We keep losing body-shop jobs because we have no floor-standing six-axis robot arm in the 150 kg class. Customers want one machine that carries a spot-welding gun in one cell and a gripper in the next. It should lift 150 kg at 2.2 m, measured from the first axis to the wrist centre, and swing through at least 300 degrees. It should also reach over its own head and work half a metre behind the first axis without swinging round. Speed: 80 degrees a second or better on the three main joints, 100 on the wrist joints. It must come back to a weld spot within 0.2 mm.

It has to drop onto the floor plates that customers already own: eight M24 bolts on an 800 mm circle, in pairs at 43 and 56 degrees either side of the fore-and-aft line, with 35 mm guide sleeves at two diagonal feet. Keep the foot within 1.15 by 0.85 m and the mass under 1,000 kg, because most of these halls have a one-tonne hoist. The tool face is ISO 9409-1-160-11-M12. Power is 400 V from a separate drive cabinet. Customers also need an eight-core signal cable and an 8 mm air hose brought up past the first turning joint. Expect sparks, spatter, dust and splashes. If power fails it must hold its pose, and someone must be able to free a trapped person by hand. If the control runs away, the three main joints must end against mechanical stops.

We'll build 600 a year. It's a mid-priced machine, so cost matters, but not ahead of uptime. We have machining, gear cutting, sheet metal, welding and assembly in house, and steady suppliers for castings, forgings, mouldings, heat treatment, grinding, drives and electronics.

---

## What 150 kg at 2.2 m does to the shoulder

I set the shoulder 320 mm ahead of axis 1 and 680 mm up. The lower arm is 975 mm long. The forearm axis lies 200 mm above the elbow, and the wrist centre 887 mm along it. Reach is 320 + 975 + √(200² + 887²) = 2,204 mm.

Stretched out level, the load gives 150 × 9.81 × 1.884 = 2,770 N m at the shoulder. The arm adds about 420 × 9.81 × 0.95 = 3,900 N m, with its mass and centre estimated. The total of about 6,700 N m decides the layout.

| Choice | Alternative | Why it loses |
|---|---|---|
| Shoulder carried by its drive alone | Counterweight for half the moment | 3,350 / (9.81 × 0.6 m) = 570 kg more, which breaks the hoist limit |
| | Gas or spring strut | 3,350 / 0.2 m = 17 kN: possible, but one more wearing part behind the column |
| Elbow drive at the elbow | Motor low down, with a parallel rod | Saves about 63 × 9.81 × 0.975 = 600 N m, but a parallelogram locks before 180°, and reaching over backwards turns the elbow 180° from level |
| Hollow swing reducer, motor beside it | Solid reducer, cables looped outside | 340° at 0.3 m radius needs 1.8 m of loose cable among the sparks |

## Six drives and what they carry

Each motor is a 400 V servo with a resolver and a power-off brake. Output torque is the lesser of the reducer's rating and motor torque × ratio × 0.85.

| Axis | Needed, N m | Rated / peak, N m | Ratio | Speed, °/s |
|---|---|---|---|---|
| 1 swing | about 1,700 kg m² × 4.5 rad/s² = 7,650, to accelerate | 3,100 / 7,800 | 217 | 100 |
| 2 shoulder | 6,700, with the load at the wrist centre | 6,860 / 14,900 | 266 | 90 |
| 3 elbow | 150 × 9.81 × 1.11 + 130 × 9.81 × 0.64 = 2,450, with the load at the tool face | 3,150 / 8,300 | 219 | 90 |
| 4 roll | 150 × 9.81 × 0.2 = 294, with the load at the tool face | 885 / 2,300 | 124 | 150 |
| 5 bend | 294 | 1,000 / 2,500 | 159 | 120 |
| 6 turn | only an off-centre load | 490 / 1,220 | 121 | 190 |

Axes 1, 2, 3, 5 and 6 use bought cycloidal reducers. On the first three, the reducer's own bearings carry the joint.

Axis 4 needs a cable way through its middle, so it gets three spur stages and a hollow shaft in two taper roller bearings about 300 mm apart. The front one sees roughly (1,471 × 1.24 + 1,275 × 0.76) / 0.3 = 9 kN. The shaft's diameter sets the bearing size, not this load. Flanks are ground after hardening. The meshes leave 0.10, 0.08 and 0.05 mm of play, about 0.76 mrad at the forearm, or 0.15 mm at 200 mm from the roll axis.

## A forearm that swallows its motor

A bend motor at the rear would send a shaft down the middle of the 44 mm cable way. I put the motor inside the forearm, just behind the wrist. The forearm is an iron tube 162 mm across with an 11 mm wall. A 58 mm slot runs out through its front flange, so the motor slides in with its connector box.

An angle gearbox and spur wheels lead to the reducer in one cheek of an aluminium fork. A pivot in the other cheek steadies the tilt housing through a ball bearing.

The lower arm is about 230 by 148 mm at its waist with 9 mm walls. Even the full shoulder moment gives only 6.7 × 10⁶ / 407,000 = 16 MPa there, taken as a plain box. Its windows, peak torque and fatigue are still to be worked out.

## Stopping, holding and freeing

The shoulder brake holds 48 × 266 = 12,800 N m. Six buttons on the column release one brake each. A brake opens only under 24 V, so in a power cut the buttons need a source of their own. The cabinet feeds them, and nothing else, from a regulated 24 V supply with a 1.2 Ah battery. Half its charge holds the 22 W shoulder brake open for 24 × 0.6 / 22 = 0.65 h, and the supply reports a worn battery.

Each button is 7 mm across in an 8 mm hole, which leaves 0.5 mm all round for splashes to enter. A rubber membrane under the button guard shuts these gaps. It has a loose cap over each button, flush with the guard and 0.8 mm clear of the button, so that it can't release a brake by itself.

Axis 1 ends with a block against a soft steel pin, which bends and is replaced after a crash. Axes 2, 3 and 5 run onto polyurethane dampers. Axes 4 and 6 have no hard stop.

## Cables and the floor

The harness climbs through an 86 mm tube in axis 1, loops behind the column, follows the lower arm and enters the hollow forearm shaft from the rear. In axes 1 and 4 the wires lie loose and twist singly. Round the elbow they run in 810 mm of conduit. The customer's cable and hose end on the turning column.

The tray at the back of the base and the column are open on top. The resolver board, brake board and power terminals therefore sit in closed boxes. The backs of the signal and user sockets lie in the tray, so they are potted in non-sag epoxy.

At full stretch the static moment about axis 1 is about 8,500 N m. Doubled for a hard stop, it puts 17,000 / 0.517 / 4 = 8 kN on average on the four floor bolts that are pulled, which is little for M24: even class 4.6 bears 79 kN.

## Pieces at 600 a year

| Pieces | Material | Process | What it asks of the shape |
|---|---|---|---|
| Base, frame, lower arm, arm housing, forearm, hollow shaft, stop block | ductile iron | sand cast, machined | draft, openings for core prints, stock on seats |
| Fork, tilt housing, gear cover, wrist covers, panel cover, board and junction boxes | aluminium A356 | sand cast, milled | loaded threads two diameters deep |
| Motor lids, 1,800 a year of each of two sizes | aluminium A356 | gravity die cast | one simple draw |
| Gears and gear shafts | 16MnCr5 | turned, hobbed, case hardened, ground | grinding stock on seats |
| Tool disc, pivot, idler pin | steel C45 | turned | |
| Motor flange | aluminium 6061-T6 | turned | both seats in one chucking |
| Cable tube, stop pin | mild steel S235 | turned | |
| Bands, brackets, connector plate, keeper | mild steel S235 | laser cut, rolled or bent | one thickness a piece |
| Band posts | mild steel S235 | sawn from square bar, drilled | |
| Flat covers | aluminium 5052-H32 | laser cut | |
| Cable liner and arm plug; button guard; gaskets | acetal; ABS; nitrile rubber | sawn or turned; cut; cut | |
| Button membrane | nitrile rubber | moulded | one thickness, 1 mm |

At this volume sand patterns pay, and their cores make the hollow links that stiffness wants. Reducers, motors, bearings, seals, dampers and connectors are bought.

Where a spigot or a first dowel already centres a joint, the dowel that clocks it sits in a radial slot. It clocks the piece without fighting the centring.

## Order of building, and service

1. Bolt the swing reducer into the frame on the bench. Fit cable tube, stop pin and connector plate to the base, then lower the frame on.
2. Add the guard bands, stop block and swing motor, then the shoulder reducer, its motor and the lower arm.
3. Build the arm housing with forearm, gears, elbow reducer and motors aside, then bolt it to the lower arm.
4. Build the wrist aside and slide its motor into the forearm.
5. Lay the harness, pot the backs of the signal and user sockets, close the covers, fill with oil and calibrate at the zero marks.

The motors of axes 1 to 4 come off singly, each with its pinion. Motors 2 to 4 take their brakes with them, so the arm must be slung or propped first. The wrist comes off as a unit, with the bend motor on it.

## Check against the brief

| Target | Verdict |
|---|---|
| 150 kg at 2.2 m | To be tested: reach is 2,204 mm, but the shoulder has only 2% in hand on an estimated arm mass, and is 2% over its continuous rating with the tool straight out |
| Swing 300° | Met: 340° |
| Over its head, half a metre behind axis 1 | Met: 887 − 320 = 567 mm with the lower arm upright |
| 80 and 100°/s | Met by motor speed and ratio: 90 and 120 at the slowest. Lifting at full stretch and full speed takes 6,700 × 1.57 / 0.85 = 12 kW from a 6 kW motor: short-time duty, to be checked on its torque curve and tested |
| 0.2 mm repeatability | To be tested, once the reducers' lost motion is added up |
| Floor bolts, sleeves, tool face | Met: eight 28 mm holes on 800 mm at 43 and 56°, two 35 mm seats; eleven M12 on 160 mm |
| Foot 1.15 × 0.85 m | Met: 1,006 × 760 mm |
| Under 1,000 kg | Met: 900 kg |
| 400 V supply | Met: six 400 V motors |
| Signal cable and air hose past axis 1 | Met: eight cores and an 8 mm hose end on the column |
| Sparks, dust, splashes | To be tested. Two weak spots are shut: the membrane covers the 0.5 mm gaps round the brake buttons, with 3.8 − 1 − 2 = 0.8 mm between cap and button, and the backs of the signal and user sockets in the open tray are potted. The column's open top still needs a cover over the loose wires |
| Holds its pose without power | Met: the shoulder brake has 1.8 times the worst moment, the elbow and wrist brakes more |
| Freeing by hand | Not shown. One button opens each brake, also in a full power cut, on 24 V from the cabinet, whose battery holds the largest brake open for 0.65 h, but the push to turn each axis must be measured. A freed shoulder sinks, so the arm must be propped first; lifting it off someone takes up to 6,700 / 1.884 = 3.6 kN, so the cell needs a hoist or jack |
| Mechanical stops on the main joints | Missed at the shoulder without its brake: the damper alone does not stop the arm from full speed. Steel crush tubes must replace the dampers there, sized for full speed, the arm's weight and the motor's peak torque together; the abutments must bear their force, and some travel may go. The elbow's damper is to be tested, but the motor alone can press it with 8,300 / 0.224 = 37 kN, or 20 MPa, so crush tubes must be worked out there too. The swing pin has to take up to ½ × 1,700 × 1.75² = 2,600 J by folding, plus the motor's push. At 40³ / 6 × 0.235 = 2,500 N m the first alone folds it 60°, so a stronger stop must be designed, then tested |
| Mid-priced | Not costed |
| Uptime | Not shown: the lives of reducers, conduit and twisting wires must be worked out and tested |

Still open:

- **Shoulder torque.** With the tool pointing straight out at full stretch, a load at the tool face adds 294 N m. The shoulder is then about 2% over its continuous rating. That rating sets the reducer's life in motion; standing still, the motor needs 7,000 / 266 = 26 of its 31 N m. The mean torque over a working cycle must still be checked, with the arm weighed. Above 6,860 N m it needs a lighter arm or a larger reducer.
- **Bend axis.** Its damper also needs the brake's help if the load stands well out from the tool face. It must be resized to do without.
- **Elbow conduit.** It is flexed hard and must be inspected as a wear part.
- **Forearm slot.** It costs strength and stiffness in twist, and both have to be worked out at the 2,300 N m peak, then tested.

The model that follows still lacks the crush tubes, the stronger swing stop and the column's cover. I won't release the robot before they are in.

design.py (build123d, millimetres) builds the pieces and their assembly, and ends with product, the parts list, where each made piece names the folder of its shop programs. Its other words: bodies: what moves as one, the first standing still; joins: how the copies of a body hold; joints: a tree, each at 0 in the pose drawn; couples: gears, screws, belts and cables; order: each copy with the way it comes from, and how far; show: about six seconds of the product at work; stands: false if it is held, hung or bolted down; mounted: what a wall, door or bench holds; yearly: how many are made in a year; spec: the ratings, loads, sizes and flows of such a product; drives: what moves each axis; tools: tool points with their payload; harnesses: wires and cables with their ends, holds and runs, cut to length. Part 1 of 5:

FILE: design.py
"""Six-axis industrial robot, 150 kg at 2.2 m. It faces -x; its left side is -y."""
import math
from bisect import bisect
from collections import namedtuple
from functools import cache
from itertools import accumulate

from build123d import *


X, Y, Z, O = Vector(1, 0, 0), Vector(0, 1, 0), Vector(0, 0, 1), Vector(0, 0, 0)
Holes = namedtuple("Holes", "points out d depth tapped", defaults=[False])
Seat = namedtuple("Seat", "floor out d height cored fit", defaults=[0, False])  # a round cut over its floor; a fit has a lead-in
Reducer = namedtuple("Reducer", "flange_d flange spigot_d inside circle bolts bolt reach output_d output_circle output_bolts output_bolt bore case_ring output_ring")
Motor = namedtuple("Motor", "square corner flange spigot circle bolt length shaft socket rotor brake_d box_at box_way plug")
Gear = namedtuple("Gear", "module teeth shift thinning ground", defaults=[0, 0.12, False])  # thinning: its share of the mesh's backlash
Ring = namedtuple("Ring", "bore outside width")
Taper = namedtuple("Taper", "bore outside width cone cup roller rollers angle lean apex reach")
Flat = namedtuple("Flat", "plane corners")  # a pad that is faced down to its plane
Key = namedtuple("Key", "width height length sunk")  # DIN 6885 A
Wheel = namedtuple("Wheel", "gear teeth hub_d hub bore key holes", defaults=[()])  # teeth and hub: from and to along the axis
Pinion = namedtuple("Pinion", "gear teeth start steps keyed centred ramp groove", defaults=[None, False, None, None])  # keyed: the wheel that it carries
Clip = namedtuple("Clip", "screw out toward d")  # a loop clamp: its loop lies toward that side of its screw
Dowelled = namedtuple("Dowelled", "tight mate")  # the dowels' holes under a joint face, and in the piece that is set on it
Slot = namedtuple("Slot", "at out along depth")  # holds a dowel across, and leaves it free along
Stop = namedtuple("Stop", "radius angle lug abutment damper y travel overrun turn", defaults=[0])  # lug and abutment: their widths along the arc, the latter's inside and outside; turn: of the damper on its seat


def polar(radius, angle):
    return radius * math.cos(math.radians(angle)), radius * math.sin(math.radians(angle))


def facing(at, out, across=None):
    """The place whose z points along out, and whose x along across."""
    out = Vector(out).normalized()
    return Plane(at, across or (Y if abs(out.X) > 0.999 else X if abs(out.X) < 0.001 else Z.cross(out)), out).location


def bolt_circle(centre, out, d, count, start=0):
    return [(facing(centre, out) * Pos(*polar(d / 2, start + 360 * k / count))).position for k in range(count)]


def shifted(points, by):
    return [Vector(p) + by for p in points]


def on_side(y, points):
    return [Vector(x, y, z) for x, z in points]


def both_sides(half):
    """An outline from its upper half."""
    return [*half, *[(u, -v, *r) for u, v, *r in reversed(half)]]


def centres(a, b):
    return a.module * (a.teeth + b.teeth) / 2


def ring(bore, outside, low, high, edge=0):
    """The profile of a ring, with chamfered corners if edge is given."""
    a, b = bore / 2, outside / 2
    if not edge:
        return [(a, low), (b, low), (b, high), (a, high)]
    inside = [(a + edge, high), (a, high - edge), (a, low + edge), (a + edge, low)] if bore else [(0, high), (0, low)]
    return [(b - edge, low), (b, low + edge), (b, high - edge), (b - edge, high), *inside]


def stepped(start, steps, bore=0):
    """The profile of a shaft from (diameter, where it ends), with a lead-in at both ends."""
    points, z = [], start
    for d, end in steps:
        points += [(d / 2, z), (d / 2, end)]
        z = end
    (first, _), (last, _) = points[0], points[-1]
    return [(bore / 2, start), (first - LEAD_IN, start), (first, start + LEAD_IN), *points[1:-1], (last, z - LEAD_IN), (last - LEAD_IN, z), (bore / 2, z)]


def ramped(profile, d, z, length):
    """Gives a shaft a 20 degree ramp for a seal's lip, where diameter d starts at z; with a negative length, where it ends."""
    corner = [k for k, p in enumerate(profile) if math.dist(p, (d / 2, z)) <= LEAD_IN]
    ramp = [(d / 2 - abs(length) * math.tan(math.radians(20)), z), (d / 2, z + length)]
    return [*profile[:corner[0]], *ramp[::1 if length > 0 else -1], *profile[corner[-1] + 1:]]


def rectangle(width, height, radius, u=0, v=0):
    return [(u + a * width / 2, v + b * height / 2, radius) for a, b in ((-1, -1), (1, -1), (1, 1), (-1, 1))]


def bellied(corners, rise=2):
    """A rectangle whose sides lean in both ways from the parting at v = 0."""
    a, b, c, d = corners
    return [a, b, (b[0] + rise, 0), c, d, (a[0] - rise, 0)]


def tip_diameter(gear):
    return gear.module * (gear.teeth + 2 + 2 * gear.shift)


def side(y):
    """The plane at y whose coordinates are x and z; its normal is -y."""
    return Plane.XZ.offset(-y)


def oil_port(at, out, depth=14):
    """For a taper plug DIN 906 M14 x 1.5."""
    return Holes([Vector(at)], out, 14, depth, True)


def dowelled(out, *points):
    return Dowelled(Holes(points, out, DOWEL.outside, DOWEL_SUNK + 1), Holes(points, -out, DOWEL.outside, DOWEL.width - DOWEL_SUNK + 2))


def dowel_slot(hole, centre):
    """For a dowel that only clocks a piece: its hole, drawn out toward what centres the piece."""
    [at] = hole.points
    return Slot(at, hole.out, (centre - at).normalized(), hole.depth)


def zero_mark(at, out):
    """Each axis has two, which stand in line at its zero."""
    return Holes([Vector(at)], out, 6, 4)


def arc_point(centre, angle, radius, along):
    a, b = polar(1, angle)
    return centre.X + radius * a - along * b, centre.Z + radius * b + along * a


def on_arc(centre, angle, radial, along, *radius):
    """A side outline that reaches from and to these radii, and from and to these distances along the tangent."""
    (inner, outer), (start, end) = radial, along
    return [(*arc_point(centre, angle, r, t), *radius) for r, t in ((inner, start), (outer, start), (outer, end), (inner, end))]


def stop_reach(stop):
    return stop.radius - stop.damper[0] / 2 - 2, stop.radius + stop.damper[0] / 2 + 2


def stop_ends(stop):
    """The way that the lug turns, and its angle where it meets the damper."""
    return [(s, stop.angle + end + s * stop.overrun) for s, end in zip((-1, 1), sorted(stop.travel))]


def abutments(stop, centre):
    face = stop.lug / 2 + stop.damper[2]
    (inner, outer), (heel, toe) = stop_reach(stop), stop.abutment
    return [[(*arc_point(centre, angle, r, s * t), 3) for r, t in ((inner, face), (outer, face), (outer, face + toe), (inner, face + heel))] for s, angle in stop_ends(stop)]


def damper_places(stop, centre):
    return [Pos(centre) * Rot(0, -angle, 0) * facing((stop.radius, stop.y, s * (stop.lug / 2 + stop.damper[2])), Z * -s) * Rot(0, 0, stop.turn) for s, angle in stop_ends(stop)]


def damper_screws(stop):
    return [X * s * (stop.damper[0] / 2 - 10) for s in (-1, 1)]


def damper_holes(stop, centre):
    return [Holes([(place * Pos(p)).position for p in damper_screws(stop)], place.z_axis.direction, 6, 12, True) for place in damper_places(stop, centre)]


# ---- Axes and pose
SHOULDER = Vector(-320, 0, 680)
ARM_LENGTH, ELBOW_RISE, FOREARM_REACH, TOOL_REACH = 975, 200, 887, 200
POSE_2, POSE_3 = -24, 59  # from lower arm upright and forearm level; forward and down count positive
ELBOW, ROLL_AXIS = Vector(0, 0, ARM_LENGTH), Vector(0, 0, ELBOW_RISE)
SHOULDER_RANGE, ELBOW_RANGE, TILT_RANGE = (-65, 140), (-180, 70), (-130, 130)

# ---- Shop practice
STOCK, DRAFT, LEAD_IN = 3, 2, 1
SPIGOT_PLAY, PRESS, BEARING_PRESS, TAPER_PRESS = 0.06, 0.03, 0.014, 0.05  # ball bearings and the cones that are set sit lightly, cups and the front cone tightly
PITCH = {3: 0.5, 4: 0.7, 5: 0.8, 6: 1, 8: 1.25, 10: 1.5, 12: 1.75, 14: 1.5, 16: 2, 20: 1.5, 32: 1.5}  # M14, M20 and M32 are the fine threads of the oil plugs and the gland
CLEAR = {3: 3.4, 4: 4.5, 5: 5.5, 6: 6.6, 8: 9, 10: 11, 12: 13.5, 16: 17.5}
HEAD = {3: 5.5, 4: 7, 5: 8.5, 6: 10, 8: 13, 10: 16, 12: 18, 16: 24}  # ISO 4762
CENTRE_HOLE, PINION_PRESS, WHEEL_PRESS, ROLL_PRESS, END_FLOAT = 4, 0.04, 0.05, 0.09, 0.5

# ---- Bought units
SWING_REDUCER = Reducer(440, 56, 380, 8, 410, 16, 12, 125, 340, 300, 12, 16, 130, 384, 250)
SHOULDER_REDUCER = Reducer(370, 26, 316, 70, 345, 24, 12, 55, 280, 236, 16, 16, 44, 320, 134)
ELBOW_REDUCER = Reducer(295, 25, 246, 50, 273, 16, 12, 68, 215, 180, 16, 12, 40, 250, 134)
BEND_REDUCER = Reducer(190, 20, 158, 6, 175, 12, 8, 65, 134, 104, 12, 10, 26, 153, 119)
TURN_REDUCER = Reducer(159, 18, 130, 18, 145, 12, 6, 41, 106, 76, 8, 10, 26, 125, 44)
MAIN_MOTOR = Motor(155, 36, 18, 130, 185, 10, 208, 45, 28, 84, 124, 175, -1, 28)
SHOULDER_MOTOR = MAIN_MOTOR._replace(length=260, box_at=160)
WRIST_MOTOR = Motor(100, 12, 14, 80, 115, 8, 225, 30, 20, 54, 72, 135, 1, 21)
TURN_MOTOR = WRIST_MOTOR._replace(length=165, box_at=105, box_way=0, plug=15)
BRAKE_LENGTH, BRAKE_BORE, RESOLVER, RESOLVER_ROTOR, CHAMBER = 30, 20, Ring(12, 52, 16), 30, 8
LID_HEIGHT, LID_WALL, LID_SEAT, SHAFT_END, PINION_SHANK = 14, 5, 8, 14, 40
CORD, GROOVE_DEPTH, GROOVE_WIDTH = 3, 2.4, 4  # O-rings are named by their bore, and squeezed by a fifth
SPIGOT_RINGS = {BEND_REDUCER: 28, TURN_REDUCER: -8}  # where these have their O-ring on the spigot
TERMINAL_COVER, TERMINAL_COVER_AT, TERMINAL_HOLES = rectangle(62, 58, 5), 190, [(u, v, CLEAR[4]) for u in (-24, 24) for v in (-18, 18)]
FRONT_BEARING = Taper(100, 180, 37, 34, 29, 18.8, 20, 15.996, 14.12, -259.3, 286.95)  # 30220
REAR_BEARING = Taper(90, 160, 32.5, 30, 26, 16.4, 21, 15.996, 14.158, -231.17, 255.53)  # 30218
TAPER_BEARING = Taper(25, 47, 15, 15, 11.5, 5.2, 19, 15.996, 13.995, -65.17, 74.43)  # 32005; its cone passes the roll wheel's tips
BALL_BEARING, TILT_BEARING, CENTRE_BEARING = Ring(20, 47, 14), Ring(70, 100, 16), Ring(120, 150, 16)  # 6204, 61914, 61824
FRONT_SEAL, REAR_SEAL, TUBE_SEAL, BEND_SEAL = Ring(170, 200, 12), Ring(70, 90, 10), Ring(100, 120, 12), Ring(20, 42, 7)
END_CAP, SEAL_PRESS, SHIM, GROMMET = Ring(0, 30, 8), 0.2, Ring(37, 46.8, 1), Ring(32, 40, 2.2)
BOX_GROMMET, POCKET_GROMMET, WRIST_GROMMET, GROMMET_SQUEEZE = Ring(10, 28, 2.2), Ring(12, 28, 2.2), Ring(7.5, 24, 2.2), 0.3  # each lip presses on the wall
GLAND, GLAND_THREAD, GAUGE_PLUG = Ring(15.5, 32, 28), 10, stepped(-10, [(7.2, 0), (10, 2)])
DAMPER_GRIP, DOWEL, DOWEL_SUNK = 3, Ring(0, 8, 20), 13
SLOT_LENGTH, SLOT_WIDTH = DOWEL.outside + 1, DOWEL.outside + 0.03
SPACER, CIRCLIP, CIRCLIP_GROOVE = Ring(90.2, 110, 3.5), Ring(19, 24.2, 1.2), 1.3  # DIN 988, DIN 471
BORE_CIRCLIP, BORE_CIRCLIP_GROOVE, BORE_CIRCLIP_EYE = Ring(40.7, 49.5, 1.75), 1.85, Ring(2.5, 6, 1.75)  # DIN 472, as it sits in its groove
HUB_WASHER, LARGE_WASHER = Ring(17, 30, 3), Ring(6.6, 24, 2)

# ---- Base
BASE_SOLE, BASE_WALL, PLINTH_TOP, SIDE_PAD_TOP, FRONT_PAD_TOP, PEDESTAL_TOP, BASE_SEAT = 3, 10, 70, 103, 84, 166, 115
PLINTH = both_sides([(-355, 245, 70), (-305, 325, 200), (-215, 380, 90), (255, 380, 30), (340, 325, 30)])
SIDE_PADS = both_sides([(-92, 380, 24), (128, 380, 24)])
HAUNCHES, HAUNCH_TOP = both_sides([(-225, 225, 24), (-142, 290, 50), (-142, 376, 24), (168, 376, 24), (168, 290, 50), (235, 225, 24)]), 82  # scooped round the floor bolts
BOX_HEEL = both_sides([(250, 371, 6), (312, 371, 6)])
FRONT_PAD = both_sides([(-352, 190, 30), (-120, 120, 30)])
PEDESTAL = both_sides([(236, 80, 40), (412, 72, 40)])
PEDESTAL_ROOM = rectangle(48, 92, 20, 364)  # the plinth's rear wall runs on in front of it
DOME = [(0, 60), (332, 60), (330, 80, 12), (262, 108, 30), (250, 121, 8), (0, 121)]
DOME_ROOM = [(0, 40), (322, 40), (320, 70, 8), (240, 106, 12), (186, 106, 8), (176, 79, 4), (124, 79, 4), (116, 100, 6), (0, 100)]
BASE_RING_RIB = [(192, 30, 4), (204, 30, 4), (207, 112), (189, 112)]
BASE_HUB = ring(0, 396, 50, BASE_SEAT)  # the pads' rooms end at the ring rib, so the hub screws have their seat all round
SHIELD, SHIELD_ARC = [(226, 100), (256, 100), (248, 204, 6), (231, 204, 6)], 60
BOX_SIDE = [(295, BASE_SOLE), (604, BASE_SOLE), (654, 214, 10), (398, 206, 30), (370, 180, 14), (346, 200, 20), (301, 200, 26)]
BOX_HALF, BOX_WALL, BOX_FLOOR = 372, 16, 12
BOX_ROOM = [(280, 75), (346, 75), (349, BOX_FLOOR, 8), (594, BOX_FLOOR, 8), (637, 198, 6), (596, 198), (596, 230), (280, 230)]
BOX_WINDOW, BOX_WINDOW_AT = (560, 125), Vector(585, 0, 108)  # for the cabinet's cables
CHANNEL, CHANNEL_ANGLE, CHANNEL_ARCH = both_sides([(0, 36, 34), (410, 36, 34)]), 26, 30  # cable way under the plinth, arched through its rear wall
CHANNEL_TOP, STOP_RADIUS, STOP_PIN_D, STOP_PIN_FOOT, STOP_PIN_TOP = 57, 300, 40, 112, 290
STOP_SOCKET, STOP_DRAIN, STOP_KEEPER = 46, Vector(STOP_RADIUS, 0, 70), Vector(STOP_RADIUS, -32.5, PEDESTAL_TOP)
FLOOR_CIRCLE, FLOOR_HOLE, FOOT_D = 800, 28, 66  # for M24 bolts
FLOOR_BOLTS = [Vector(*polar(FLOOR_CIRCLE / 2, a)) for b in (43, 56) for a in (b, 180 - b, 180 + b, -b)]
BAND_RADIUS, BAND_T, BAND_LOW, BAND_HIGH, BAND_FROM, BAND_TO = 244, 3, 126, 216, 183, 327
POST, POST_FOOT, POST_TOP, POST_ANGLES, BAND_SCREW_SPAN = 20, 118, 236, (195, 318, 165, 42, 270, 90), 56
POSTS = [Vector(*polar(BAND_RADIUS - POST / 2 - 0.2, a), POST_FOOT) for a in POST_ANGLES]
POST_GRIP, HUB_GRIP, TUBE_COLLAR = 22, 33, Ring(86, 108, 4)
TUBE_SEAT, TUBE_TOP = 97, 378
HUB_SCREWS = bolt_circle(Z * (BASE_SEAT - HUB_GRIP), Z, SWING_REDUCER.output_circle, SWING_REDUCER.output_bolts, 15)
SWING_JOINT, SLEEVE_SEAT = dowelled(-Z, Vector(SWING_REDUCER.output_circle / 2, 0, BASE_SEAT)), Ring(FLOOR_HOLE, 35, 16)  # two feet take the floor plate's guide sleeves
SWING_SLOT = dowel_slot(SWING_JOINT.mate, Z * BASE_SEAT)
PLATE_X, PLATE_FOOT = 540, 20
PLATE_SCREWS = [Vector(PLATE_X - 22, y, PLATE_FOOT) for y in (-328, 0, 328)]
# A closed junction box behind the connector plate takes the power socket's back and the earth bar, whose screws hold it on two bare bosses
JUNCTION_AT, JUNCTION_FOOT, JUNCTION_FLOOR, BASE_EARTH = Vector(465, -206, 126), 30, 10, Vector(440, -330, PLATE_FOOT)
EARTH_BAR, EARTH_BAR_AT, EARTH_BAR_HOLES, EARTH_PITCH = (104, 12, 10), Vector(JUNCTION_AT.X, -274, JUNCTION_FOOT + JUNCTION_FLOOR), [(s * 45, 0, CLEAR[6]) for s in (-1, 1)], 8
EARTH_BAR_SCREWS = [EARTH_BAR_AT + Vector(u, 0, -JUNCTION_FLOOR) for u, _, _ in EARTH_BAR_HOLES]
BARE_BOSSES = [*PLATE_SCREWS, *EARTH_BAR_SCREWS, BASE_EARTH]
BRACKET_SCREWS = [Vector(x, -338, SIDE_PAD_TOP) for x in (-66, 104)]
BASE_CLIP = Clip(Vector(394, 214, PLATE_FOOT), Z, Vector(*polar(1, -72)), 22)
TRAY_CLIP = Clip(Vector(488, 104, 40), Z, -X, 22)
PLINTH_CLIP = Clip(Vector(*polar(300, CHANNEL_ANGLE - 4), 42), -Z, Vector(*polar(1, CHANNEL_ANGLE + 90)), 22)
BASE_SEATS = [Seat(Z * BASE_SEAT, Z, SWING_REDUCER.output_d, 6, 92, True),
              Seat(Z * (TUBE_SEAT - 1), Z, TUBE_SEAL.bore, BASE_SEAT - TUBE_SEAT + 1, 92, True),
              Seat(Vector(STOP_RADIUS, 0, STOP_PIN_FOOT), Z, STOP_SOCKET, PEDESTAL_TOP - STOP_PIN_FOOT, 0, True),
              *[Seat(p + Z * (PLINTH_TOP - STOCK), Z, 48, 3 * STOCK if p.X > 280 else STOCK) for p in FLOOR_BOLTS],
              *[Seat(p, Z, 32, STOCK) for p in POSTS], *[Seat(p, Z, 26, STOCK) for p in BARE_BOSSES],
              *[Seat(p, -Z, FOOT_D + 8, STOCK) for p in FLOOR_BOLTS],
              *[Seat(p + Z * SLEEVE_SEAT.width, -Z, SLEEVE_SEAT.outside, SLEEVE_SEAT.width, 0, True) for p in FLOOR_BOLTS[:3:2]],
              Seat(Z * (BASE_SEAT - HUB_GRIP), -Z, 358, STOCK, 242)]
BASE_HOLES = [Holes(shifted(FLOOR_BOLTS, Z * (PLINTH_TOP - STOCK)), Z, FLOOR_HOLE, PLINTH_TOP),
              Holes(HUB_SCREWS, -Z, CLEAR[16], 42), zero_mark((*polar(240, 15), 204), Z),
              Holes(POSTS, Z, CLEAR[8], POST_GRIP + 2),
              Holes([*BARE_BOSSES, BASE_CLIP.screw, TRAY_CLIP.screw], Z, 6, 20, True),
              Holes(BRACKET_SCREWS, Z, 8, 16, True), Holes([PLINTH_CLIP.screw], -Z, 6, 14, True),
              Holes([Vector(STOP_RADIUS, 0, STOP_PIN_FOOT)], Z, CLEAR[8], 44), Holes([STOP_KEEPER], Z, 6, 14, True),
              *[h for s in (-1, 1) for h in (Holes(on_side(s * BOX_HALF, [(331, 166)]), Y * s, 28, 30),
                                             Holes(on_side(s * BOX_HALF, [(454, 182), (454, 54)]), Y * s, 8.5, 28),
                                             Holes(on_side(s * BOX_HALF, [(557, 76)]), Y * s, 13, 28),
                                             Holes(on_side(s * 380, [(0, 42)]), Y * s, 22, 20),
                                             Holes(on_side(s * 380, [(21, 59), (0, 15)]), Y * s, 8.5, 20))],
              Holes([Vector(620, 0, 214)], Z, 16, 18)]

# ---- Frame
FRAME_SOLE, DECK, FRAME_WALL, FRAME_NEAR, FRAME_FAR = BASE_SEAT + SWING_REDUCER.reach, 372, 10, -80, 80
SEAL_BOSS, BEARING_BOSS = 350, 332
TURNTABLE = [(0, FRAME_SOLE - STOCK), (229, FRAME_SOLE - STOCK), (229, 325, 6), (256, 325, 6), (256, DECK, 14), (0, DECK)]
TURNTABLE_ROOM = [(0, 225), (186, 225), (186, 280), (217, 294), (217, 332), (244, 340), (244, 354), (239, 359), (94, 359),
                  (88, BEARING_BOSS), (71, BEARING_BOSS), (71, SEAL_BOSS - 5), (54, SEAL_BOSS - 5), (54, 390), (0, 390)]
SKIRT_RIBS, SKIRT_RIB_WIDTH, SKIRT_RADIUS, SKIRT_HOLE_Z, STOP_RIBS = 24, 30, 246, 268, (165, 195)
SWING_PINION, CENTRE_GEAR = Gear(2.5, 20), Gear(2.5, 122)
SWING_MOTOR_AT, SHOULDER_MOTOR_AT = Vector(0, -centres(SWING_PINION, CENTRE_GEAR), 375), SHOULDER + Y * -100
SWING_MOTOR_SCREWS, MOTOR_THREAD = bolt_circle(SWING_MOTOR_AT, Z, MAIN_MOTOR.circle, 4, 45), 14.5  # the holes stop short of the oil
DECK_BLOCK, MOTOR_PAD_FACE = rectangle(216, 60, 14, 0, -230), -260
SHOULDER_BOSS = [(0, -103), (110, -103), (115, -116, 3), (184, -116, 8), (187, -98), (213, -40, 40), (216, 0), (212, FRAME_FAR + STOCK, 8), (0, FRAME_FAR + STOCK)]
SHOULDER_ROOM = [(0, -125), (61, -125), (61, -76), (112, -76), (130, -102), (171, -102), (203, -34), (203, 30), (190, 44), (154, 44), (154, 95), (0, 95)]
NECK = [(-506, 585), (-348, 312, 50), (-250, 306, 20), (-225, 345), (135, 345), (135, 692, 30), (-72, 692, 70), (-140, 790), (-320, 700)]
NECK_ROOM = [(-470, 545), (-341, 324, 40), (-272, 320, 8), (-272, DECK, 8), (124, DECK, 8), (124, 800), (-100, 800), (-100, 680), (-320, 680)]
FAR_WALL = [(-170, 670), (128, 670), (128, 696, 10), (50, 740, 60), (-170, 760)]
TOWER_FOOT = both_sides([(-195, FRAME_FAR - 0.5, 30), (132, FRAME_FAR - 0.5, 10)])
BUTTRESS = [(110, 358), (180, 358), (180, 650, 40), (150, 684, 20), (110, 684)]
BUTTRESS_ROOM = [(100, DECK), (169, DECK, 8), (169, 645, 30), (145, 673, 10), (100, 673)]
CLAMP_STEP, CLAMP_STEP_TOP = [(174, 362), (250, 362), (250, 412, 14), (174, 412)], 416
LIFTING_LUG, LIFTING_EYE = [(-440, 845), (-382, 946, 14), (-296, 948, 20), (-270, 964, 30), (-228, 950, 30), (-196, 850)], (-263, 927)
LUG_BEAD, TOWER_PAD, DECK_TAB = rectangle(76, 20, 9, -338, 934), rectangle(170, 70, 8, -17, 630), rectangle(84, 30, 6, 0, -244)
STRIPS, STRIP_Z, STRIP_PITCH, STRIP_FACE = (-130, 96), 583, 46, -92
BOSS_DIMPLES, BOSS_DIMPLE_CIRCLE, BOSS_DIMPLE = 16, 336, [(0, -1), (17, -1), (7, 3), (0, 3)]
BOSS_STUDS, LUG_STUDS = [(-332, 820), (-450, 740)], [(-407, 892), (-214, 892)]
FRAME_PORTS = [oil_port(p, -Y, 26) for p in on_side(-122, BOSS_STUDS)]  # fill and level of axis 2
SWING_DRAIN = oil_port((-SWING_REDUCER.spigot_d / 2, 0, 98), -X)  # in the reducer's case, behind the gap of the bands
PANEL_FACE = FRAME_NEAR - 4
PANEL_FOOT = [(-418, 484, 12), (-334, 330, 30), (-256, 328, 20), (-248, 376, 4), (-204, 376, 20), (-166, 456, 40), (-172, 540, 10), (-250, 488, 150), (-330, 478, 150)]
PANEL_OPENING = [(-362, 456, 10), (-312, 376, 20), (-232, 376, 12), (-186, 460, 20), (-190, 498, 8), (-250, 466, 60)]
PANEL_SCREWS = on_side(PANEL_FACE, [(-394, 468), (-322, 348), (-274, 346), (-183, 518)])
POCKET_FLOOR, POCKET_WALL = -34, 8  # the brake board's pocket is closed to the cable room, which drains at its lowest point
POCKET_ENTRY, TOWER_DRAIN = Vector(-232, POCKET_FLOOR, 436), Vector(-296, 0, 308)
HATCH_AT, HATCH_OPENING = Vector(20, FRAME_FAR, 540), (150, 220)
HATCH_SCREWS = [HATCH_AT + Vector(x, 0, z) for x in (-84, 84) for z in (-118, 0, 118)]
FRAME_EXIT, FRAME_CLIP = Vector(180, 0, 432), Clip(Vector(236, 4, CLAMP_STEP_TOP), Z, Vector(*polar(1, 145)), 26)
TOWER_CLIP, MOTOR_EXIT = Clip(Vector(-21, -13, 600), Y, X, 16), Vector(-124, FRAME_NEAR, 446)
MEDIA_OUTLETS = [Vector(186, y, 510) for y in (-24, 22)]
MEDIA_CLIP = Clip(Vector(170, -16, 671), on_side(0, [polar(1, 41)])[0], Y, 16)
# In a run-on the brake works through the overrun; then a lug on the lower arm squeezes a damper, by half at most, against an abutment
SHOULDER_STOP = Stop(238, 94, 56, (31, 38), (70, 46, 45), 108, SHOULDER_RANGE, 6)
STOP_BACKINGS, STOP_ROOT = [[(-122, 692), (-39, 725, 6), (-19, 683, 6), (-60, 656, 6), (-60, 636, 20), (-128, 596)],
                            [(-366, 482), (-386, 412, 10), (-350, 380, 10), (-300, 440, 30), (-290, 478)]], 40  # they tie the abutments to the shoulder boss
FRAME_PLUGS = [(Vector(0, MOTOR_PAD_FACE + 2, 346), -Y), (SHOULDER + Vector(0, -114, -148), -Y)]
SHOULDER_SEAT = SHOULDER + Y * FRAME_FAR
CENTRE_SEAT = Seat(Z * (BEARING_BOSS + CENTRE_BEARING.width + END_FLOAT), -Z, CENTRE_BEARING.outside - BEARING_PRESS, CENTRE_BEARING.width + END_FLOAT, 108, True)
FRAME_FLATS = [Flat(Plane(SWING_MOTOR_AT), rectangle(154, 152, 12)), Flat(side(PANEL_FACE), PANEL_FOOT)]
FRAME_SEATS = [Seat(Z * FRAME_SOLE, -Z, 464, STOCK, 372),
               Seat(Z * (FRAME_SOLE + 10), -Z, SWING_REDUCER.spigot_d, 10, 372, True),
               Seat(SWING_MOTOR_AT - Z * 22, Z, MAIN_MOTOR.spigot, 22, 122, True),
               CENTRE_SEAT, Seat(Z * SEAL_BOSS, -Z, 140, 2, 108),
               Seat(Z * (SEAL_BOSS + TUBE_SEAL.width), -Z, TUBE_SEAL.outside, TUBE_SEAL.width, 108, True),
               Seat(SHOULDER_SEAT, Y, SHOULDER_REDUCER.flange_d + 6, STOCK, 308),
               Seat(SHOULDER_SEAT - Y * 37, Y, SHOULDER_REDUCER.spigot_d, 37, 308, True),
               Seat(SHOULDER_MOTOR_AT, -Y, 214, STOCK, 122),
               Seat(SHOULDER_MOTOR_AT + Y * 25, -Y, MAIN_MOTOR.spigot, 25, 122, True),
               *[Seat(p, out, 28, 2) for p, out in FRAME_PLUGS]]
EYE_HOLE = Holes(on_side(-26, [LIFTING_EYE]), -Y, 36, 54)
FRAME_HOLES = [Holes(bolt_circle(Z * FRAME_SOLE, Z, SWING_REDUCER.circle, SWING_REDUCER.bolts, 180 / SWING_REDUCER.bolts), -Z, 12, 27, True),
               Holes(bolt_circle(SHOULDER_SEAT, Y, SHOULDER_REDUCER.circle, SHOULDER_REDUCER.bolts, 180 / SHOULDER_REDUCER.bolts), Y, 12, 23, True),
               Holes(SWING_MOTOR_SCREWS, Z, 10, MOTOR_THREAD, True),
               Holes(bolt_circle(SHOULDER_MOTOR_AT, -Y, MAIN_MOTOR.circle, 4, 45), -Y, 10, MOTOR_THREAD, True),
               *[Holes([Vector(*polar(SKIRT_RADIUS, a), SKIRT_HOLE_Z)], Vector(*polar(1, a)), *((16, 29) if a in STOP_RIBS else (12, 20)), True) for a in range(0, 360, 360 // SKIRT_RIBS)],
               Holes(on_side(STRIP_FACE, [(x, STRIP_Z + k * STRIP_PITCH) for x in STRIPS for k in (-1, 0, 1)]), -Y, 12, 14, True),
               Holes(on_side(-34, LUG_STUDS), -Y, 10, 10, True), *FRAME_PORTS,
               Holes(on_side(MOTOR_PAD_FACE, [(-89, 346), (89, 346)]), -Y, 24, 14), Holes(on_side(MOTOR_PAD_FACE, [(-29, 339), (29, 339)]), -Y, 6, 7),
               Holes(on_side(-58, [(158, 652)]), -Y, 6, 6), Holes([Vector(*polar(228, a), DECK) for a in (-56, -44)], Z, 6, 6),
               *[Holes([p], out, 20, 22, True) for p, out in FRAME_PLUGS],
               Holes(PANEL_SCREWS, -Y, 6, 18, True),
               Holes(HATCH_SCREWS, Y, 6, 14, True),
               *damper_holes(SHOULDER_STOP, SHOULDER), zero_mark(SHOULDER + Vector(-213, 62, 0), -X), zero_mark((*polar(SKIRT_RADIUS, 15), 250), Vector(*polar(1, 15))),
               Holes([MOTOR_EXIT], -Y, GROMMET.outside, 14), Holes(MEDIA_OUTLETS, X, 12, 22, True),
               Holes([POCKET_ENTRY], -Y, POCKET_GROMMET.outside, POCKET_WALL + 1), Holes([TOWER_DRAIN], -Z, 10, 16),
               *[Holes([c.screw], c.out, 6, 14, True) for c in (FRAME_CLIP, TOWER_CLIP, MEDIA_CLIP)]]

# ---- Lower arm, from the shoulder: z, x from and to
ARM_ROWS = [(30, -170, 40, 138, 280), (120, -200, 30, 137, 282), (215, -204, 26, 138, 286), (300, -195, 44, 146, 294), (390, -174, 70, 162, 306),
            (510, -156, 99, 186, 320), (620, -148, 127, 200, 328), (730, -147, 148, 203, 330), (860, -161, 162, 203, 330), (965, -163, 163, 203, 330)]
ARM_PARTING, ARM_WALL, ARM_FULLNESS = 242, 9, 6
LOW_SEAT, LOW_FLOOR, LOW_RIM = FRAME_FAR + SHOULDER_REDUCER.reach, 157, 290
HOUSING_FAR = 110
TOP_SEAT, TOP_FLOOR, TOP_RIM = HOUSING_FAR + ELBOW_REDUCER.reach, 202, 334
LOW_HUB = [(0, 127), (196, 127, 14), (201, ARM_PARTING), (198, LOW_RIM + STOCK, 22), (0, LOW_RIM + STOCK)]
LOW_HUB_ROOM = [(0, 146), (88, 146, 6), (96, LOW_FLOOR + STOCK), (140, LOW_FLOOR + STOCK), (156, 140, 6), (187, 140, 10), (190, 278, 20), (146, 278), (146, 310), (0, 310)]
TOP_HUB = [(0, 170), (128, 170, 5), (134, 197, 8), (170, 197, 14), (173, ARM_PARTING), (169, TOP_RIM + STOCK, 22), (0, TOP_RIM + STOCK)]
TOP_HUB_ROOM = [(0, 189), (64, 189, 6), (72, TOP_FLOOR + STOCK), (112, TOP_FLOOR + STOCK), (120, 209), (160, 209, 10), (160, 322, 20), (116, 322), (116, 355), (0, 355)]
NEAR_WINDOW = [(-104, 822, 14), (-112, 696, 58), (14, 696, 80), (92, 800, 14), (0, 792, 150)]
FAR_WINDOW = rectangle(48, 70, 20, 52, 726)
ARM_PLUG_AT, ARM_PLUG_D = Vector(-53, 159, 440), 72
ARM_STUDS = [Vector(x, y, z) for x in (-121, 17) for y, z in ((149, 354), (178, 500))]
ARM_RIDGE, ARM_RIDGE_Y = rectangle(146, 20, 6, -52, 502), 179
ELBOW_STOP = Stop(224, -57, 40, (48, 18), (52, 36, 32), 154, [-end for end in ELBOW_RANGE], 3)
ARM_LUGS, LUG_RIB = ((SHOULDER_STOP, O), (ELBOW_STOP, ELBOW)), 12
ARM_CLIPS = [Clip(Vector(62, 334, 654), Y, on_side(0, [polar(1, 28)])[0], 26), Clip(Vector(134, 198, 826), -Y, on_side(0, [polar(1, 130)])[0], 24)]
ARM_CLIP_SCREWS, ARM_EARTH = [c.screw for c in ARM_CLIPS], Vector(-8, 334, 730)
HUB_COVERS = [(Y * LOW_RIM, 312), (ELBOW + Y * TOP_RIM, 252)]  # centre and screw circle
ARM_SEATS = [Seat(Y * LOW_SEAT, -Y, SHOULDER_REDUCER.output_d, 8, 0, True),
             Seat(ELBOW + Y * TOP_SEAT, -Y, ELBOW_REDUCER.output_d, 8, 0, True),
             Seat(Y * LOW_RIM, Y, 384, STOCK, 292), Seat(ELBOW + Y * TOP_RIM, Y, 326, STOCK, 232),
             Seat(ARM_PLUG_AT + Y * 12, -Y, ARM_PLUG_D, 12, 62, True), Seat(ARM_EARTH, Y, 28, STOCK),
             Seat(Y * LOW_FLOOR, Y, 266, STOCK, 184), Seat(ELBOW + Y * TOP_FLOOR, Y, 204, STOCK, 136)]
LOW_SCREWS = bolt_circle(Y * LOW_FLOOR, Y, SHOULDER_REDUCER.output_circle, SHOULDER_REDUCER.output_bolts, 180 / SHOULDER_REDUCER.output_bolts)
TOP_SCREWS = bolt_circle(ELBOW + Y * TOP_FLOOR, Y, ELBOW_REDUCER.output_circle, ELBOW_REDUCER.output_bolts, 180 / ELBOW_REDUCER.output_bolts)
LOW_JOINT, TOP_JOINT = dowelled(Y, Vector(SHOULDER_REDUCER.output_circle / 2, LOW_SEAT, 0)), dowelled(Y, ELBOW + Vector(ELBOW_REDUCER.output_circle / 2, TOP_SEAT, 0))
ARM_SLOTS = [dowel_slot(LOW_JOINT.mate, Y * LOW_SEAT), dowel_slot(TOP_JOINT.mate, ELBOW + Y * TOP_SEAT)]
ARM_HOLES = [Holes(shifted(LOW_SCREWS, Y * STOCK), Y, CLEAR[16], 36), Holes(shifted(TOP_SCREWS, Y * STOCK), Y, CLEAR[12], 38),
             Holes([p for at, d in HUB_COVERS for p in bolt_circle(at, Y, d, 6)], Y, 6, 14, True),
             Holes(ARM_STUDS, -Y, 12, 12, True), Holes([ELBOW + Vector(148, 197, 30)], -Y, 12, 20, True),
             Holes(shifted(on_side(197, [polar(150, a) for a in (-8, -24)]), ELBOW), -Y, 6, 6),
             zero_mark((-197, 150, 0), -X), zero_mark(ELBOW + Vector(171.5, 220, 0), X),
             Holes([ARM_CLIP_SCREWS[0], ARM_EARTH], Y, 6, 22, True), Holes(ARM_CLIP_SCREWS[1:], -Y, 6, 14, True)]

# ---- Arm housing, from the elbow; the forearm points to -x
NOSE, CASE_FRONT, CASE_FLOOR, CASE_SPLIT, COVER_BACK, HOUSING_WALL = -208, 130, 165, 235, 288, 10
ROLL_TUBE = [(0, NOSE - STOCK), (106, NOSE - STOCK), (119, -186, 10), (118, -84, 20), (102, -56, 30), (102, 80, 60), (116, 140), (0, 140)]
ROLL_TUBE_ROOM = [(0, -230), (96, -230), (96, -198), (86, -198), (86, -136), (78, -136), (78, -122), (106, -112, 8), (106, -90, 12), (92, -60, 20), (92, 104, 10), (68, 120), (68, 135), (76, 135), (76, 175), (0, 175)]
GEAR_CASE = [(132, 120, 70), (132, 278, 90), (24, 374, 70), (-140, 370, 90), (-260, 272, 70), (-242, 92, 58), (36, 58, 110)]  # y, z
ELBOW_HUB = [(0, -58), (106, -58, 4), (109, 0, 20), (150, 52, 20), (151, HOUSING_FAR + STOCK), (0, HOUSING_FAR + STOCK)]
ELBOW_HUB_ROOM = [(0, -70), (61, -70), (61, -30), (98, -30, 6), (99, 4, 20), (139, 55, 8), (139, 70, 4), (119, 76), (119, 125), (0, 125)]
ELBOW_RELIEF = ELBOW_REDUCER.spigot_d + 10  # cast clear round the end of the reducer
WEB, WEB_HALF = [(-180, 170), (-178, 84, 30), (-70, -60), (100, -66, 40), (228, 66, 20), (228, 170)], 50
WEB_ROOM = [(-120, 150), (-150, 68, 8), (-64, -49), (96, -55, 30), (196, 48, 4), (150, 150)]
STOP_FLANGE = [(-116, 184, 8), (-206, 184, 16), (-205, -106, 60), (-220, -148, 8), (-198, -170, 8), (-165, -150, 40), (-80, -150, 30), (-60, -120), (-130, -40), (-130, 60)]
STOP_FLANGE_FACE, STOP_FLANGE_T = 112, 26  # it carries both abutments whole, and runs into the hub and the tube
HOUSING_LUGS, HOUSING_LUG_Z, TUBE_PLUG_AT = (-82, 100), 330, Vector(6, 0, 311)
NOSE_PAD, NOSE_PAD_FACE = [(-176, 162, 8), (-114, 162, 8), (-114, 266, 8), (-176, 266, 8)], -121
NOSE_SCREWS = on_side(NOSE_PAD_FACE, [(-163, 251), (-128, 251)])
ELBOW_PAD, ELBOW_PAD_FACE = [(-66, -56, 6), (10, -56, 6), (10, -2, 6), (-66, -2, 6)], -112
ELBOW_BRACKET_SCREWS = [Vector(x, -31, ELBOW_PAD_FACE) for x in (-48, -22)]
ELBOW_MOTOR_AT, ELBOW_SEAT, ROLL_MOTOR_FACE = Y * -55, Y * HOUSING_FAR, 132
CABLE_EYE = Vector(-174, STOP_FLANGE_FACE, -44)
# Three spur stages, 124 : 1, with their flanks ground after hardening
ROLL_PINION, FIRST_WHEEL = Gear(1.25, 18, 0.3, 0.05, True), Gear(1.25, 91, -0.3, 0.05, True)
FIRST_PINION, SECOND_WHEEL = Gear(2, 14, 0.4, 0.04, True), Gear(2, 74, -0.4, 0.04, True)
SECOND_PINION, ROLL_WHEEL = Gear(3, 16, 0.4, 0.025, True), Gear(3, 74, -0.4, 0.025, True)
ROLL_MOTOR_AXIS = Vector(0, -171, 158)
FIRST_AXIS = ROLL_MOTOR_AXIS + Vector(0, *polar(centres(ROLL_PINION, FIRST_WHEEL), 100))
FIRST_REACH, SECOND_REACH = (FIRST_AXIS - ROLL_AXIS).length, centres(SECOND_PINION, ROLL_WHEEL)
SECOND_ANGLE = math.degrees(math.acos((FIRST_REACH ** 2 + SECOND_REACH ** 2 - centres(FIRST_PINION, SECOND_WHEEL) ** 2) / (2 * FIRST_REACH * SECOND_REACH)))
SECOND_AXIS = ROLL_AXIS + (FIRST_AXIS - ROLL_AXIS).normalized().rotate(Axis.X, -SECOND_ANGLE) * SECOND_REACH
FRONT_SHOULDER, REAR_SHOULDER, COVER_BOSS, NOTCH_FLOOR = -133, 132, 260, 250
# The shafts run on fixed centres, bored from the dowels. The second shaft's teeth are ground to suit the measured housing and roll wheel, for 0.05 of play
SECOND_CUP, CUP_SEAT = CASE_FLOOR - TAPER_BEARING.width, TAPER_BEARING.outside - PRESS
CASE_SCREWS = [Vector(CASE_SPLIT, y, z) for y, z in ((126, 200), (82, 314), (-6, 366), (-70, 365), (-212, 303), (-244, 180), (-180, 91), (-60, 76), (90, 102))]
CASE_DOWELS = [Vector(CASE_SPLIT, y, z) for y, z in ((50, 343), (-124, 84))]
CASE_JOINT = dowelled(X, *CASE_DOWELS)
# The upper dowel places the cover and the lower one clocks it, so the aluminium may grow on the iron
COVER_DOWEL_HOLE, COVER_SLOT = dowelled(X, CASE_DOWELS[0]).mate, dowel_slot(dowelled(X, CASE_DOWELS[1]).mate, CASE_DOWELS[0])
CASE_GRIP, CASE_PLUG = 20, (Vector(198, -174, 348), Vector(0, *polar(1, 129)))
HOUSING_PORTS = [oil_port((135, -WEB_HALF, 10), -Y, 24), oil_port((-100, 30, -98), -Y, 24), oil_port(*CASE_PLUG, 18), oil_port(TUBE_PLUG_AT, Z, 24)]  # two each for axes 3 and 4
HOUSING_CLIPS = [Clip(Vector(-177, 148, 40), Y, on_side(0, [polar(1, -12)])[0], 24), Clip(Vector(-112, -58, 68), -Y, on_side(0, [polar(1, 120)])[0], 11),
                 Clip(Vector(168, -58, 30), -Y, Z, 11), Clip(Vector(NOTCH_FLOOR + 4, -18, 100), X, Y, 11)]
HOUSING_CLIP_SCREWS = [c.screw for c in HOUSING_CLIPS[:3]]
HOUSING_FLATS = [Flat(Plane(facing(ROLL_MOTOR_AXIS + X * ROLL_MOTOR_FACE, -X)), rectangle(98, 98, 10))]
HOUSING_SEATS = [Seat(ELBOW_SEAT, Y, 304, STOCK, 238),
                 Seat(ELBOW_SEAT - Y * 36, Y, ELBOW_REDUCER.spigot_d, 36, 238, True),
                 Seat(ELBOW_MOTOR_AT, -Y, 216, STOCK, 122),
                 Seat(ELBOW_MOTOR_AT + Y * 26, -Y, MAIN_MOTOR.spigot, 26, 122, True),
                 Seat(ROLL_AXIS + X * NOSE, -X, 232, STOCK, 170),
                 Seat(ROLL_AXIS + X * (NOSE + FRONT_SEAL.width + 1), -X, FRONT_SEAL.outside, FRONT_SEAL.width + 1, 172, True),
                 Seat(ROLL_AXIS + X * FRONT_SHOULDER, -X, FRONT_BEARING.outside - TAPER_PRESS, FRONT_SHOULDER - NOSE - FRONT_SEAL.width - 1, 156, True),
                 Seat(ROLL_AXIS + X * REAR_SHOULDER, X, REAR_BEARING.outside - TAPER_PRESS, CASE_FLOOR - REAR_SHOULDER, 136, True),
                 Seat(FIRST_AXIS + X * (CASE_FLOOR - BALL_BEARING.width), X, BALL_BEARING.outside - BEARING_PRESS, BALL_BEARING.width, 0, True),
                 Seat(SECOND_AXIS + X * SECOND_CUP, X, CUP_SEAT, TAPER_BEARING.width, 0, True),
                 Seat(FIRST_AXIS + X * (CASE_FLOOR - BALL_BEARING.width - 2), X, 38, 2),
                 Seat(SECOND_AXIS + X * (SECOND_CUP - 2), X, 42, 2),
                 Seat(ROLL_MOTOR_AXIS + X * (ROLL_MOTOR_FACE - STOCK - 1), X, WRIST_MOTOR.spigot, CASE_FLOOR - ROLL_MOTOR_FACE + STOCK + 1, 72, True)]
HOUSING_HOLES = [Holes(bolt_circle(ELBOW_SEAT, Y, ELBOW_REDUCER.circle, ELBOW_REDUCER.bolts, 180 / ELBOW_REDUCER.bolts), Y, 12, 23, True),
                 Holes(bolt_circle(ELBOW_MOTOR_AT, -Y, MAIN_MOTOR.circle, 4, 45), -Y, 10, MOTOR_THREAD, True),
                 Holes(bolt_circle(ROLL_MOTOR_AXIS + X * ROLL_MOTOR_FACE, -X, WRIST_MOTOR.circle, 4, 45), -X, 8, 19, True),
                 Holes(CASE_SCREWS, X, 8, 18, True),
                 zero_mark((151, 95, 0), X), zero_mark((-168, NOSE_PAD_FACE, ELBOW_RISE), -Y),
                 Holes(on_side(-22, [(x, HOUSING_LUG_Z) for x in HOUSING_LUGS]), -Y, 12, 46),
                 Holes([Vector(214, -58, 58)], -Y, 10, 12, True),
                 Holes(NOSE_SCREWS, -Y, 6, 14, True), Holes(ELBOW_BRACKET_SCREWS, -Z, 6, 11, True),
                 *damper_holes(ELBOW_STOP, O),
                 *HOUSING_PORTS,
                 Holes(HOUSING_CLIP_SCREWS[:1], Y, 6, 14, True), Holes(HOUSING_CLIP_SCREWS[1:], -Y, 6, 12, True)]

# ---- Forearm and its hollow shaft, along the roll axis
FOREARM_FACE, FOREARM_BACK, FOREARM_FLANGE, WINDOW = -615, -211, 24, 58
FOREARM = [(0, FOREARM_FACE - STOCK), (108, FOREARM_FACE - STOCK), (108, -591, 3), (81, -591, 4), (81, -310, 400), (93, -226, 20), (93, FOREARM_BACK + STOCK), (0, FOREARM_BACK + STOCK)]
FOREARM_ROOM = [(0, -640), (70, -640), (70, -262, 30), (36, -236, 8), (36, -190), (0, -190)]
SLOT_END, FAR_WINDOW_X = -272, (-424, -296)
FOREARM_CLIP = Clip(Vector(-292, 2, -12), -Y, Z, 11)
WRIST_SPIGOT, WRIST_CIRCLE, SHAFT_SPIGOT, SHAFT_CIRCLE, SHAFT_FLANGE = 150, 192, 100, 138, 25
SHAFT_RINGS = (108, 157)
WRIST_SCREWS = [p for p in bolt_circle(X * FOREARM_FACE, X, WRIST_CIRCLE, 12, 15) if p.Y > -90]
SHAFT_SCREWS = bolt_circle(X * FOREARM_BACK, X, SHAFT_CIRCLE, 12, 15)
SHAFT_JOINT, WRIST_JOINT = dowelled(-X, Vector(FOREARM_BACK, 0, SHAFT_CIRCLE / 2)), dowelled(-X, Vector(FOREARM_FACE, 0, WRIST_CIRCLE / 2))
SHAFT_SLOT = dowel_slot(SHAFT_JOINT.mate, X * FOREARM_BACK)
FOREARM_SEATS = [Seat(X * FOREARM_FACE, -X, 220, STOCK, 140), Seat(X * (FOREARM_FACE + 7), -X, WRIST_SPIGOT, 7, 140, True),
                 Seat(X * FOREARM_BACK, X, 190, STOCK, 72), Seat(X * (FOREARM_BACK - 7), X, SHAFT_SPIGOT, 7, 72, True)]
FOREARM_HOLES = [Holes(WRIST_SCREWS, -X, CLEAR[10], 26), Holes(SHAFT_SCREWS, X, 12, 23, True), Holes([FOREARM_CLIP.screw], -Y, 6, 14, True),
                 *[Holes([Vector(FOREARM_FACE + 12, *polar(108, a))], Vector(0, *polar(1, a)), 6, 8, True) for a in (150, 210)], zero_mark((FOREARM_BACK - 8, -93, 0), -Y)]

# ---- Wrist, from the wrist centre
WRIST_FACE, FORK_GAP, GEAR_CHEEK, CABLE_CHEEK = FOREARM_REACH + FOREARM_FACE, 103, 145, -128
BEND_PINION, IDLER, BEND_WHEEL = Gear(2, 27), Gear(2, 71), Gear(2, 53)
IDLER_X = centres(IDLER, BEND_WHEEL)
DRIVE_X = IDLER_X + centres(BEND_PINION, IDLER)
CHEEK = both_sides([(-111, 126, 110), (190, 88, 85), (264, 34, 36)])
# Both castings part at z = 0. A face that is machined has its draft in its stock, which is that much deeper at the parting
WRIST_DRAFT, PARTING_STOCK = 1.5, 2 * STOCK
FORK_SIDE = [*CHEEK[:3], (CHEEK[2][0] + 1, 0), *CHEEK[3:]]
WRIST_ROWS = [(96, -116, 136, -90, 90, 5), (150, -120, 139, -99, 99, 4), (200, -117, 130, -102, 102, 2.8), (232, -106, 110, -102, 102, 2.2), (256, -101, 101, -101, 101, 2)]
WRIST_FLANGE = [(0, 240), (108, 244, 6), (108, WRIST_FACE + 20), (0, WRIST_FACE + 20)]

THROAT = [(-140, -12), (145, -12), (146, 22, 30), (196, 64, 60), (224, 96, 40), (238, 140), (-140, 140)]  # its upper half
GEARBOX_SEAT, GEARBOX_D, GEARBOX_FLANGE, GEARBOX_BORE = WRIST_FACE + 5, 92, 12, 14
GEARBOX_ROOM = [(0, 181), (43, 182, 20), (43, 340), (0, 346)]
PINION_ROOM = [(0, 20), (19, 20), (19, 190), (0, 193)]
WRIST_CABLE_WAY = [(206, -175), (206, -58, 8), (264, -58), (264, -88), (244, -88, 10), (240, -135), (240, -175)]  # x, y
WRIST_ENTRY, WRIST_ENTRY_WALL, WRIST_ENTRY_CORE = Vector(WRIST_FACE, -73, 0), 8, 18  # a wall with a sealing grommet shuts the way toward the forearm
TILT_FACE, TILT_SIDE, TILT_FRONT, TILT_BACK = 73, -100, -100, 86
BEND_FLANGE_AT = Y * (TILT_FACE + BEND_REDUCER.reach)
BEND_SEAT = BEND_FLANGE_AT - Y * BEND_REDUCER.flange
CHEEK_ROOMS = [(0, -175), (34, -170), (34, 80), (75, 84), (75, BEND_SEAT.Y + STOCK), (92, BEND_SEAT.Y + STOCK + 2), (92, 190), (0, 202)]
# Loaded threads in the aluminium are engaged for two diameters or more; their screws are tightened to 24 kN (M8) and 36 kN (M10)
BEND_BOSS, BEND_HEAD_SEAT = Ring(150, 202, 6), 15
GEAR_PLANE, GEAR_WIDTH, WRIST_COVER_DEPTH, WRIST_COVER_GRIP = 149, 16, 35, 12
CHEEK_SCREWS = [(x, s * z) for x, z in ((-89, 52), (0, 103), (74, 95), (180, 80), (240, 42)) for s in (-1, 1)]
PIVOT_FLANGE, PIVOT_CIRCLE, PIVOT_GRIP = Ring(54, 108, 10), 92, 3.5
PIVOT_SCREWS = bolt_circle(Y * CABLE_CHEEK, Y, PIVOT_CIRCLE, 4, 45)
PIVOT_D, IDLER_SHANK, WRIST_CLIP = 78, 16, Clip(Vector(186, CABLE_CHEEK, -26), -Y, on_side(0, [polar(1, 115)])[0], 8)
SPIRAL_CLIP = Clip(Vector(36, CABLE_CHEEK, -86), -Y, Z, 8)
WRIST_PLUGS = on_side(CABLE_CHEEK - 9, [(114, -58), (114, -38)])
BEND_BEARING_AT, CHEEK_SLOPE, OIL_WAY = GEAR_CHEEK - BALL_BEARING.width, 7, 27
BEND_SEAL_AT = BEND_BEARING_AT - BEND_SEAL.width - 4
KEEPER, KEEPER_T, KEEPER_HOLES = both_sides([(-32, 42, 8), (-1, 42, 5), (9, 20, 2), (-20, 20, 19)]), 2, [(-8, s * 35, CLEAR[5]) for s in (-1, 1)]
KEEPER_SCREWS = on_side(GEAR_CHEEK, [(DRIVE_X + u, v) for u, v, _ in KEEPER_HOLES])
TILT_JOINT, FORK_JOINT = dowelled(-Y, Vector(BEND_REDUCER.output_circle / 2, TILT_FACE, 0)), dowelled(-X, Vector(WRIST_FACE, 0, WRIST_CIRCLE / 2))
TILT_SLOT, FORK_SLOT = dowel_slot(TILT_JOINT.mate, Y * TILT_FACE), dowel_slot(FORK_JOINT.mate, X * WRIST_FACE)
GAUGE_RADIUS = 62  # a pin through the cheek finds the zero of axis 5; afterwards a rubber plug shuts the hole
FORK_GAUGE_HOLE, TILT_GAUGE_HOLE = [Holes([Vector(-GAUGE_RADIUS, y, 0)], -Y, 6, depth) for y, depth in ((CABLE_CHEEK, 27), (TILT_SIDE, 10))]
FORK_PORTS = [oil_port((126, (FORK_GAP + GEAR_CHEEK) / 2, s * 96), *on_side(0, [polar(1, s * (90 - CHEEK_SLOPE))])) for s in (-1, 1)]
FORK_OIL_WAYS = [Holes(port.points, port.out, 8, OIL_WAY) for port in FORK_PORTS]
FORK_SEATS = [Seat(BEND_SEAT, Y, BEND_REDUCER.flange_d + 1, GEAR_CHEEK - BEND_SEAT.Y, 150),
              Seat(Y * (FORK_GAP - BEND_BOSS.width - 1), Y, BEND_REDUCER.spigot_d, BEND_SEAT.Y - FORK_GAP + BEND_BOSS.width + 1, BEND_BOSS.bore, True),
              Seat(Vector(DRIVE_X, BEND_BEARING_AT, 0), Y, BALL_BEARING.outside - BEARING_PRESS, BALL_BEARING.width, 38, True),
              Seat(Vector(DRIVE_X, BEND_SEAL_AT, 0), Y, BEND_SEAL.outside, BEND_BEARING_AT - BEND_SEAL_AT, 38, True),
              Seat(Vector(IDLER_X, GEAR_CHEEK - IDLER_SHANK - 1, 0), Y, BALL_BEARING.bore, IDLER_SHANK + 1, 0, True),
              Seat(Y * (1 - FORK_GAP), -Y, PIVOT_D, 1 - FORK_GAP - CABLE_CHEEK, 68, True),
              Seat(X * (GEARBOX_SEAT - 12), X, GEARBOX_D, 12, 86, True), Seat(WRIST_ENTRY, X, WRIST_GROMMET.outside + 8, GEARBOX_SEAT - WRIST_FACE),
              Seat(WRIST_ENTRY - X * (WRIST_ENTRY_WALL + 1), X, WRIST_GROMMET.outside, WRIST_ENTRY_WALL + 1)]
GEARBOX_SCREWS = bolt_circle(X * GEARBOX_SEAT, X, WRIST_MOTOR.circle, 4, 45)
FORK_HOLES = [Holes(bolt_circle(BEND_SEAT, Y, BEND_REDUCER.circle, BEND_REDUCER.bolts, 180 / BEND_REDUCER.bolts), Y, 8, 24, True),
              Holes(on_side(GEAR_CHEEK, CHEEK_SCREWS), Y, 6, 15, True), Holes([*on_side(CABLE_CHEEK, CHEEK_SCREWS), *PIVOT_SCREWS, WRIST_CLIP.screw, SPIRAL_CLIP.screw], -Y, 6, 15, True),
              Holes(shifted(WRIST_SCREWS, X * FOREARM_REACH), X, 10, 29, True), Holes(GEARBOX_SCREWS, X, 8, 22, True),
              Holes([Vector(IDLER_X, GEAR_CHEEK - IDLER_SHANK - 1, 0)], Y, 6, 13, True), Holes(KEEPER_SCREWS, Y, 5, 12, True),
              Holes([port.points[0] - port.out * OIL_WAY + Y * (GEAR_CHEEK - FORK_GAP) / 2 for port in FORK_PORTS], Y, 11, 27)]
TILT_BARREL, TILT_BOX, TILT_ROOM, TILT_PRINT = 144, rectangle(154, 130, 18, -11), rectangle(125, 108, 8, -9.5), 45  # y, z
TILT_FLANGE, ADAPTER, ADAPTER_SPIGOT, ADAPTER_NOSE = 20, Ring(WRIST_MOTOR.spigot, 190, 35), 150, 5
# The motor flange's rim runs onto a damper at each end of axis 5; a recess in the throat seats them, and leaves flange and tool disc room for their stroke
TILT_STOP = Stop(123, 180, ADAPTER.outside, None, (90, 24, 18), 0, TILT_RANGE, 1, 90)
DAMPER_TOE, DAMPER_HEEL = [arc_point(O, stop_ends(TILT_STOP)[0][1], radius, -TILT_STOP.lug / 2 - TILT_STOP.damper[2]) for radius in (82, 138)]
THROAT_RECESS, RECESS_HALF = [(-140, DAMPER_TOE[1]), DAMPER_TOE, (*DAMPER_HEEL, 5), (177, 50, 6), (196, 51, 10), (215, 69, 6), (218, 140), (-140, 140)], 51  # its upper half
TURN_MOTOR_AT, TURN_SEAT = X * (TILT_FRONT + ADAPTER_NOSE), X * (TILT_FRONT - ADAPTER.width)
ADAPTER_CIRCLE, TILT_PLATE_SCREWS = 174, [Vector(TILT_BACK, y, z) for y in (-80, 59.5) for z in (-40, 40)]
TILT_SEATS = [Seat(X * TILT_FRONT, -X, 214, PARTING_STOCK, 108), Seat(X * (TILT_FRONT + ADAPTER_NOSE + 1), -X, ADAPTER_SPIGOT, ADAPTER_NOSE + 1, 108, True),
              Seat(X * TILT_BACK, X, 214, PARTING_STOCK, 104),
              Seat(Y * (TILT_FACE + STOCK), Y, TILT_BARREL + 4, PARTING_STOCK - STOCK), Seat(Y * TILT_FACE, Y, BEND_REDUCER.output_d, STOCK, 0, True),
              Seat(Y * TILT_SIDE, -Y, TILT_BARREL + 4, PARTING_STOCK, 90),
              Seat(Y * (TILT_SIDE + TILT_BEARING.width + END_FLOAT), -Y, TILT_BEARING.outside - BEARING_PRESS, TILT_BEARING.width + END_FLOAT, 90, True)]
TILT_HOLES = [Holes(bolt_circle(X * TILT_FRONT, -X, ADAPTER_CIRCLE, 8, 22.5), -X, 8, TILT_FLANGE + 3, True), Holes(TILT_PLATE_SCREWS, X, 5, 13, True),
              Holes(bolt_circle(Y * TILT_FACE, Y, BEND_REDUCER.output_circle, BEND_REDUCER.output_bolts, 180 / BEND_REDUCER.output_bolts), Y, 10, 25, True)]
ADAPTER_PROFILE = [(41, -ADAPTER_NOSE), (ADAPTER_SPIGOT / 2 - 1, -ADAPTER_NOSE), ((ADAPTER_SPIGOT - SPIGOT_PLAY) / 2, 1 - ADAPTER_NOSE), ((ADAPTER_SPIGOT - SPIGOT_PLAY) / 2, 0),
                   *ring(0, ADAPTER.outside, 0, ADAPTER.width, 1)[:4], (66, ADAPTER.width), (TURN_REDUCER.spigot_d / 2, ADAPTER.width - 1),
                   (TURN_REDUCER.spigot_d / 2, 16), (ADAPTER.bore / 2, 16), (ADAPTER.bore / 2, 1 - ADAPTER_NOSE)]
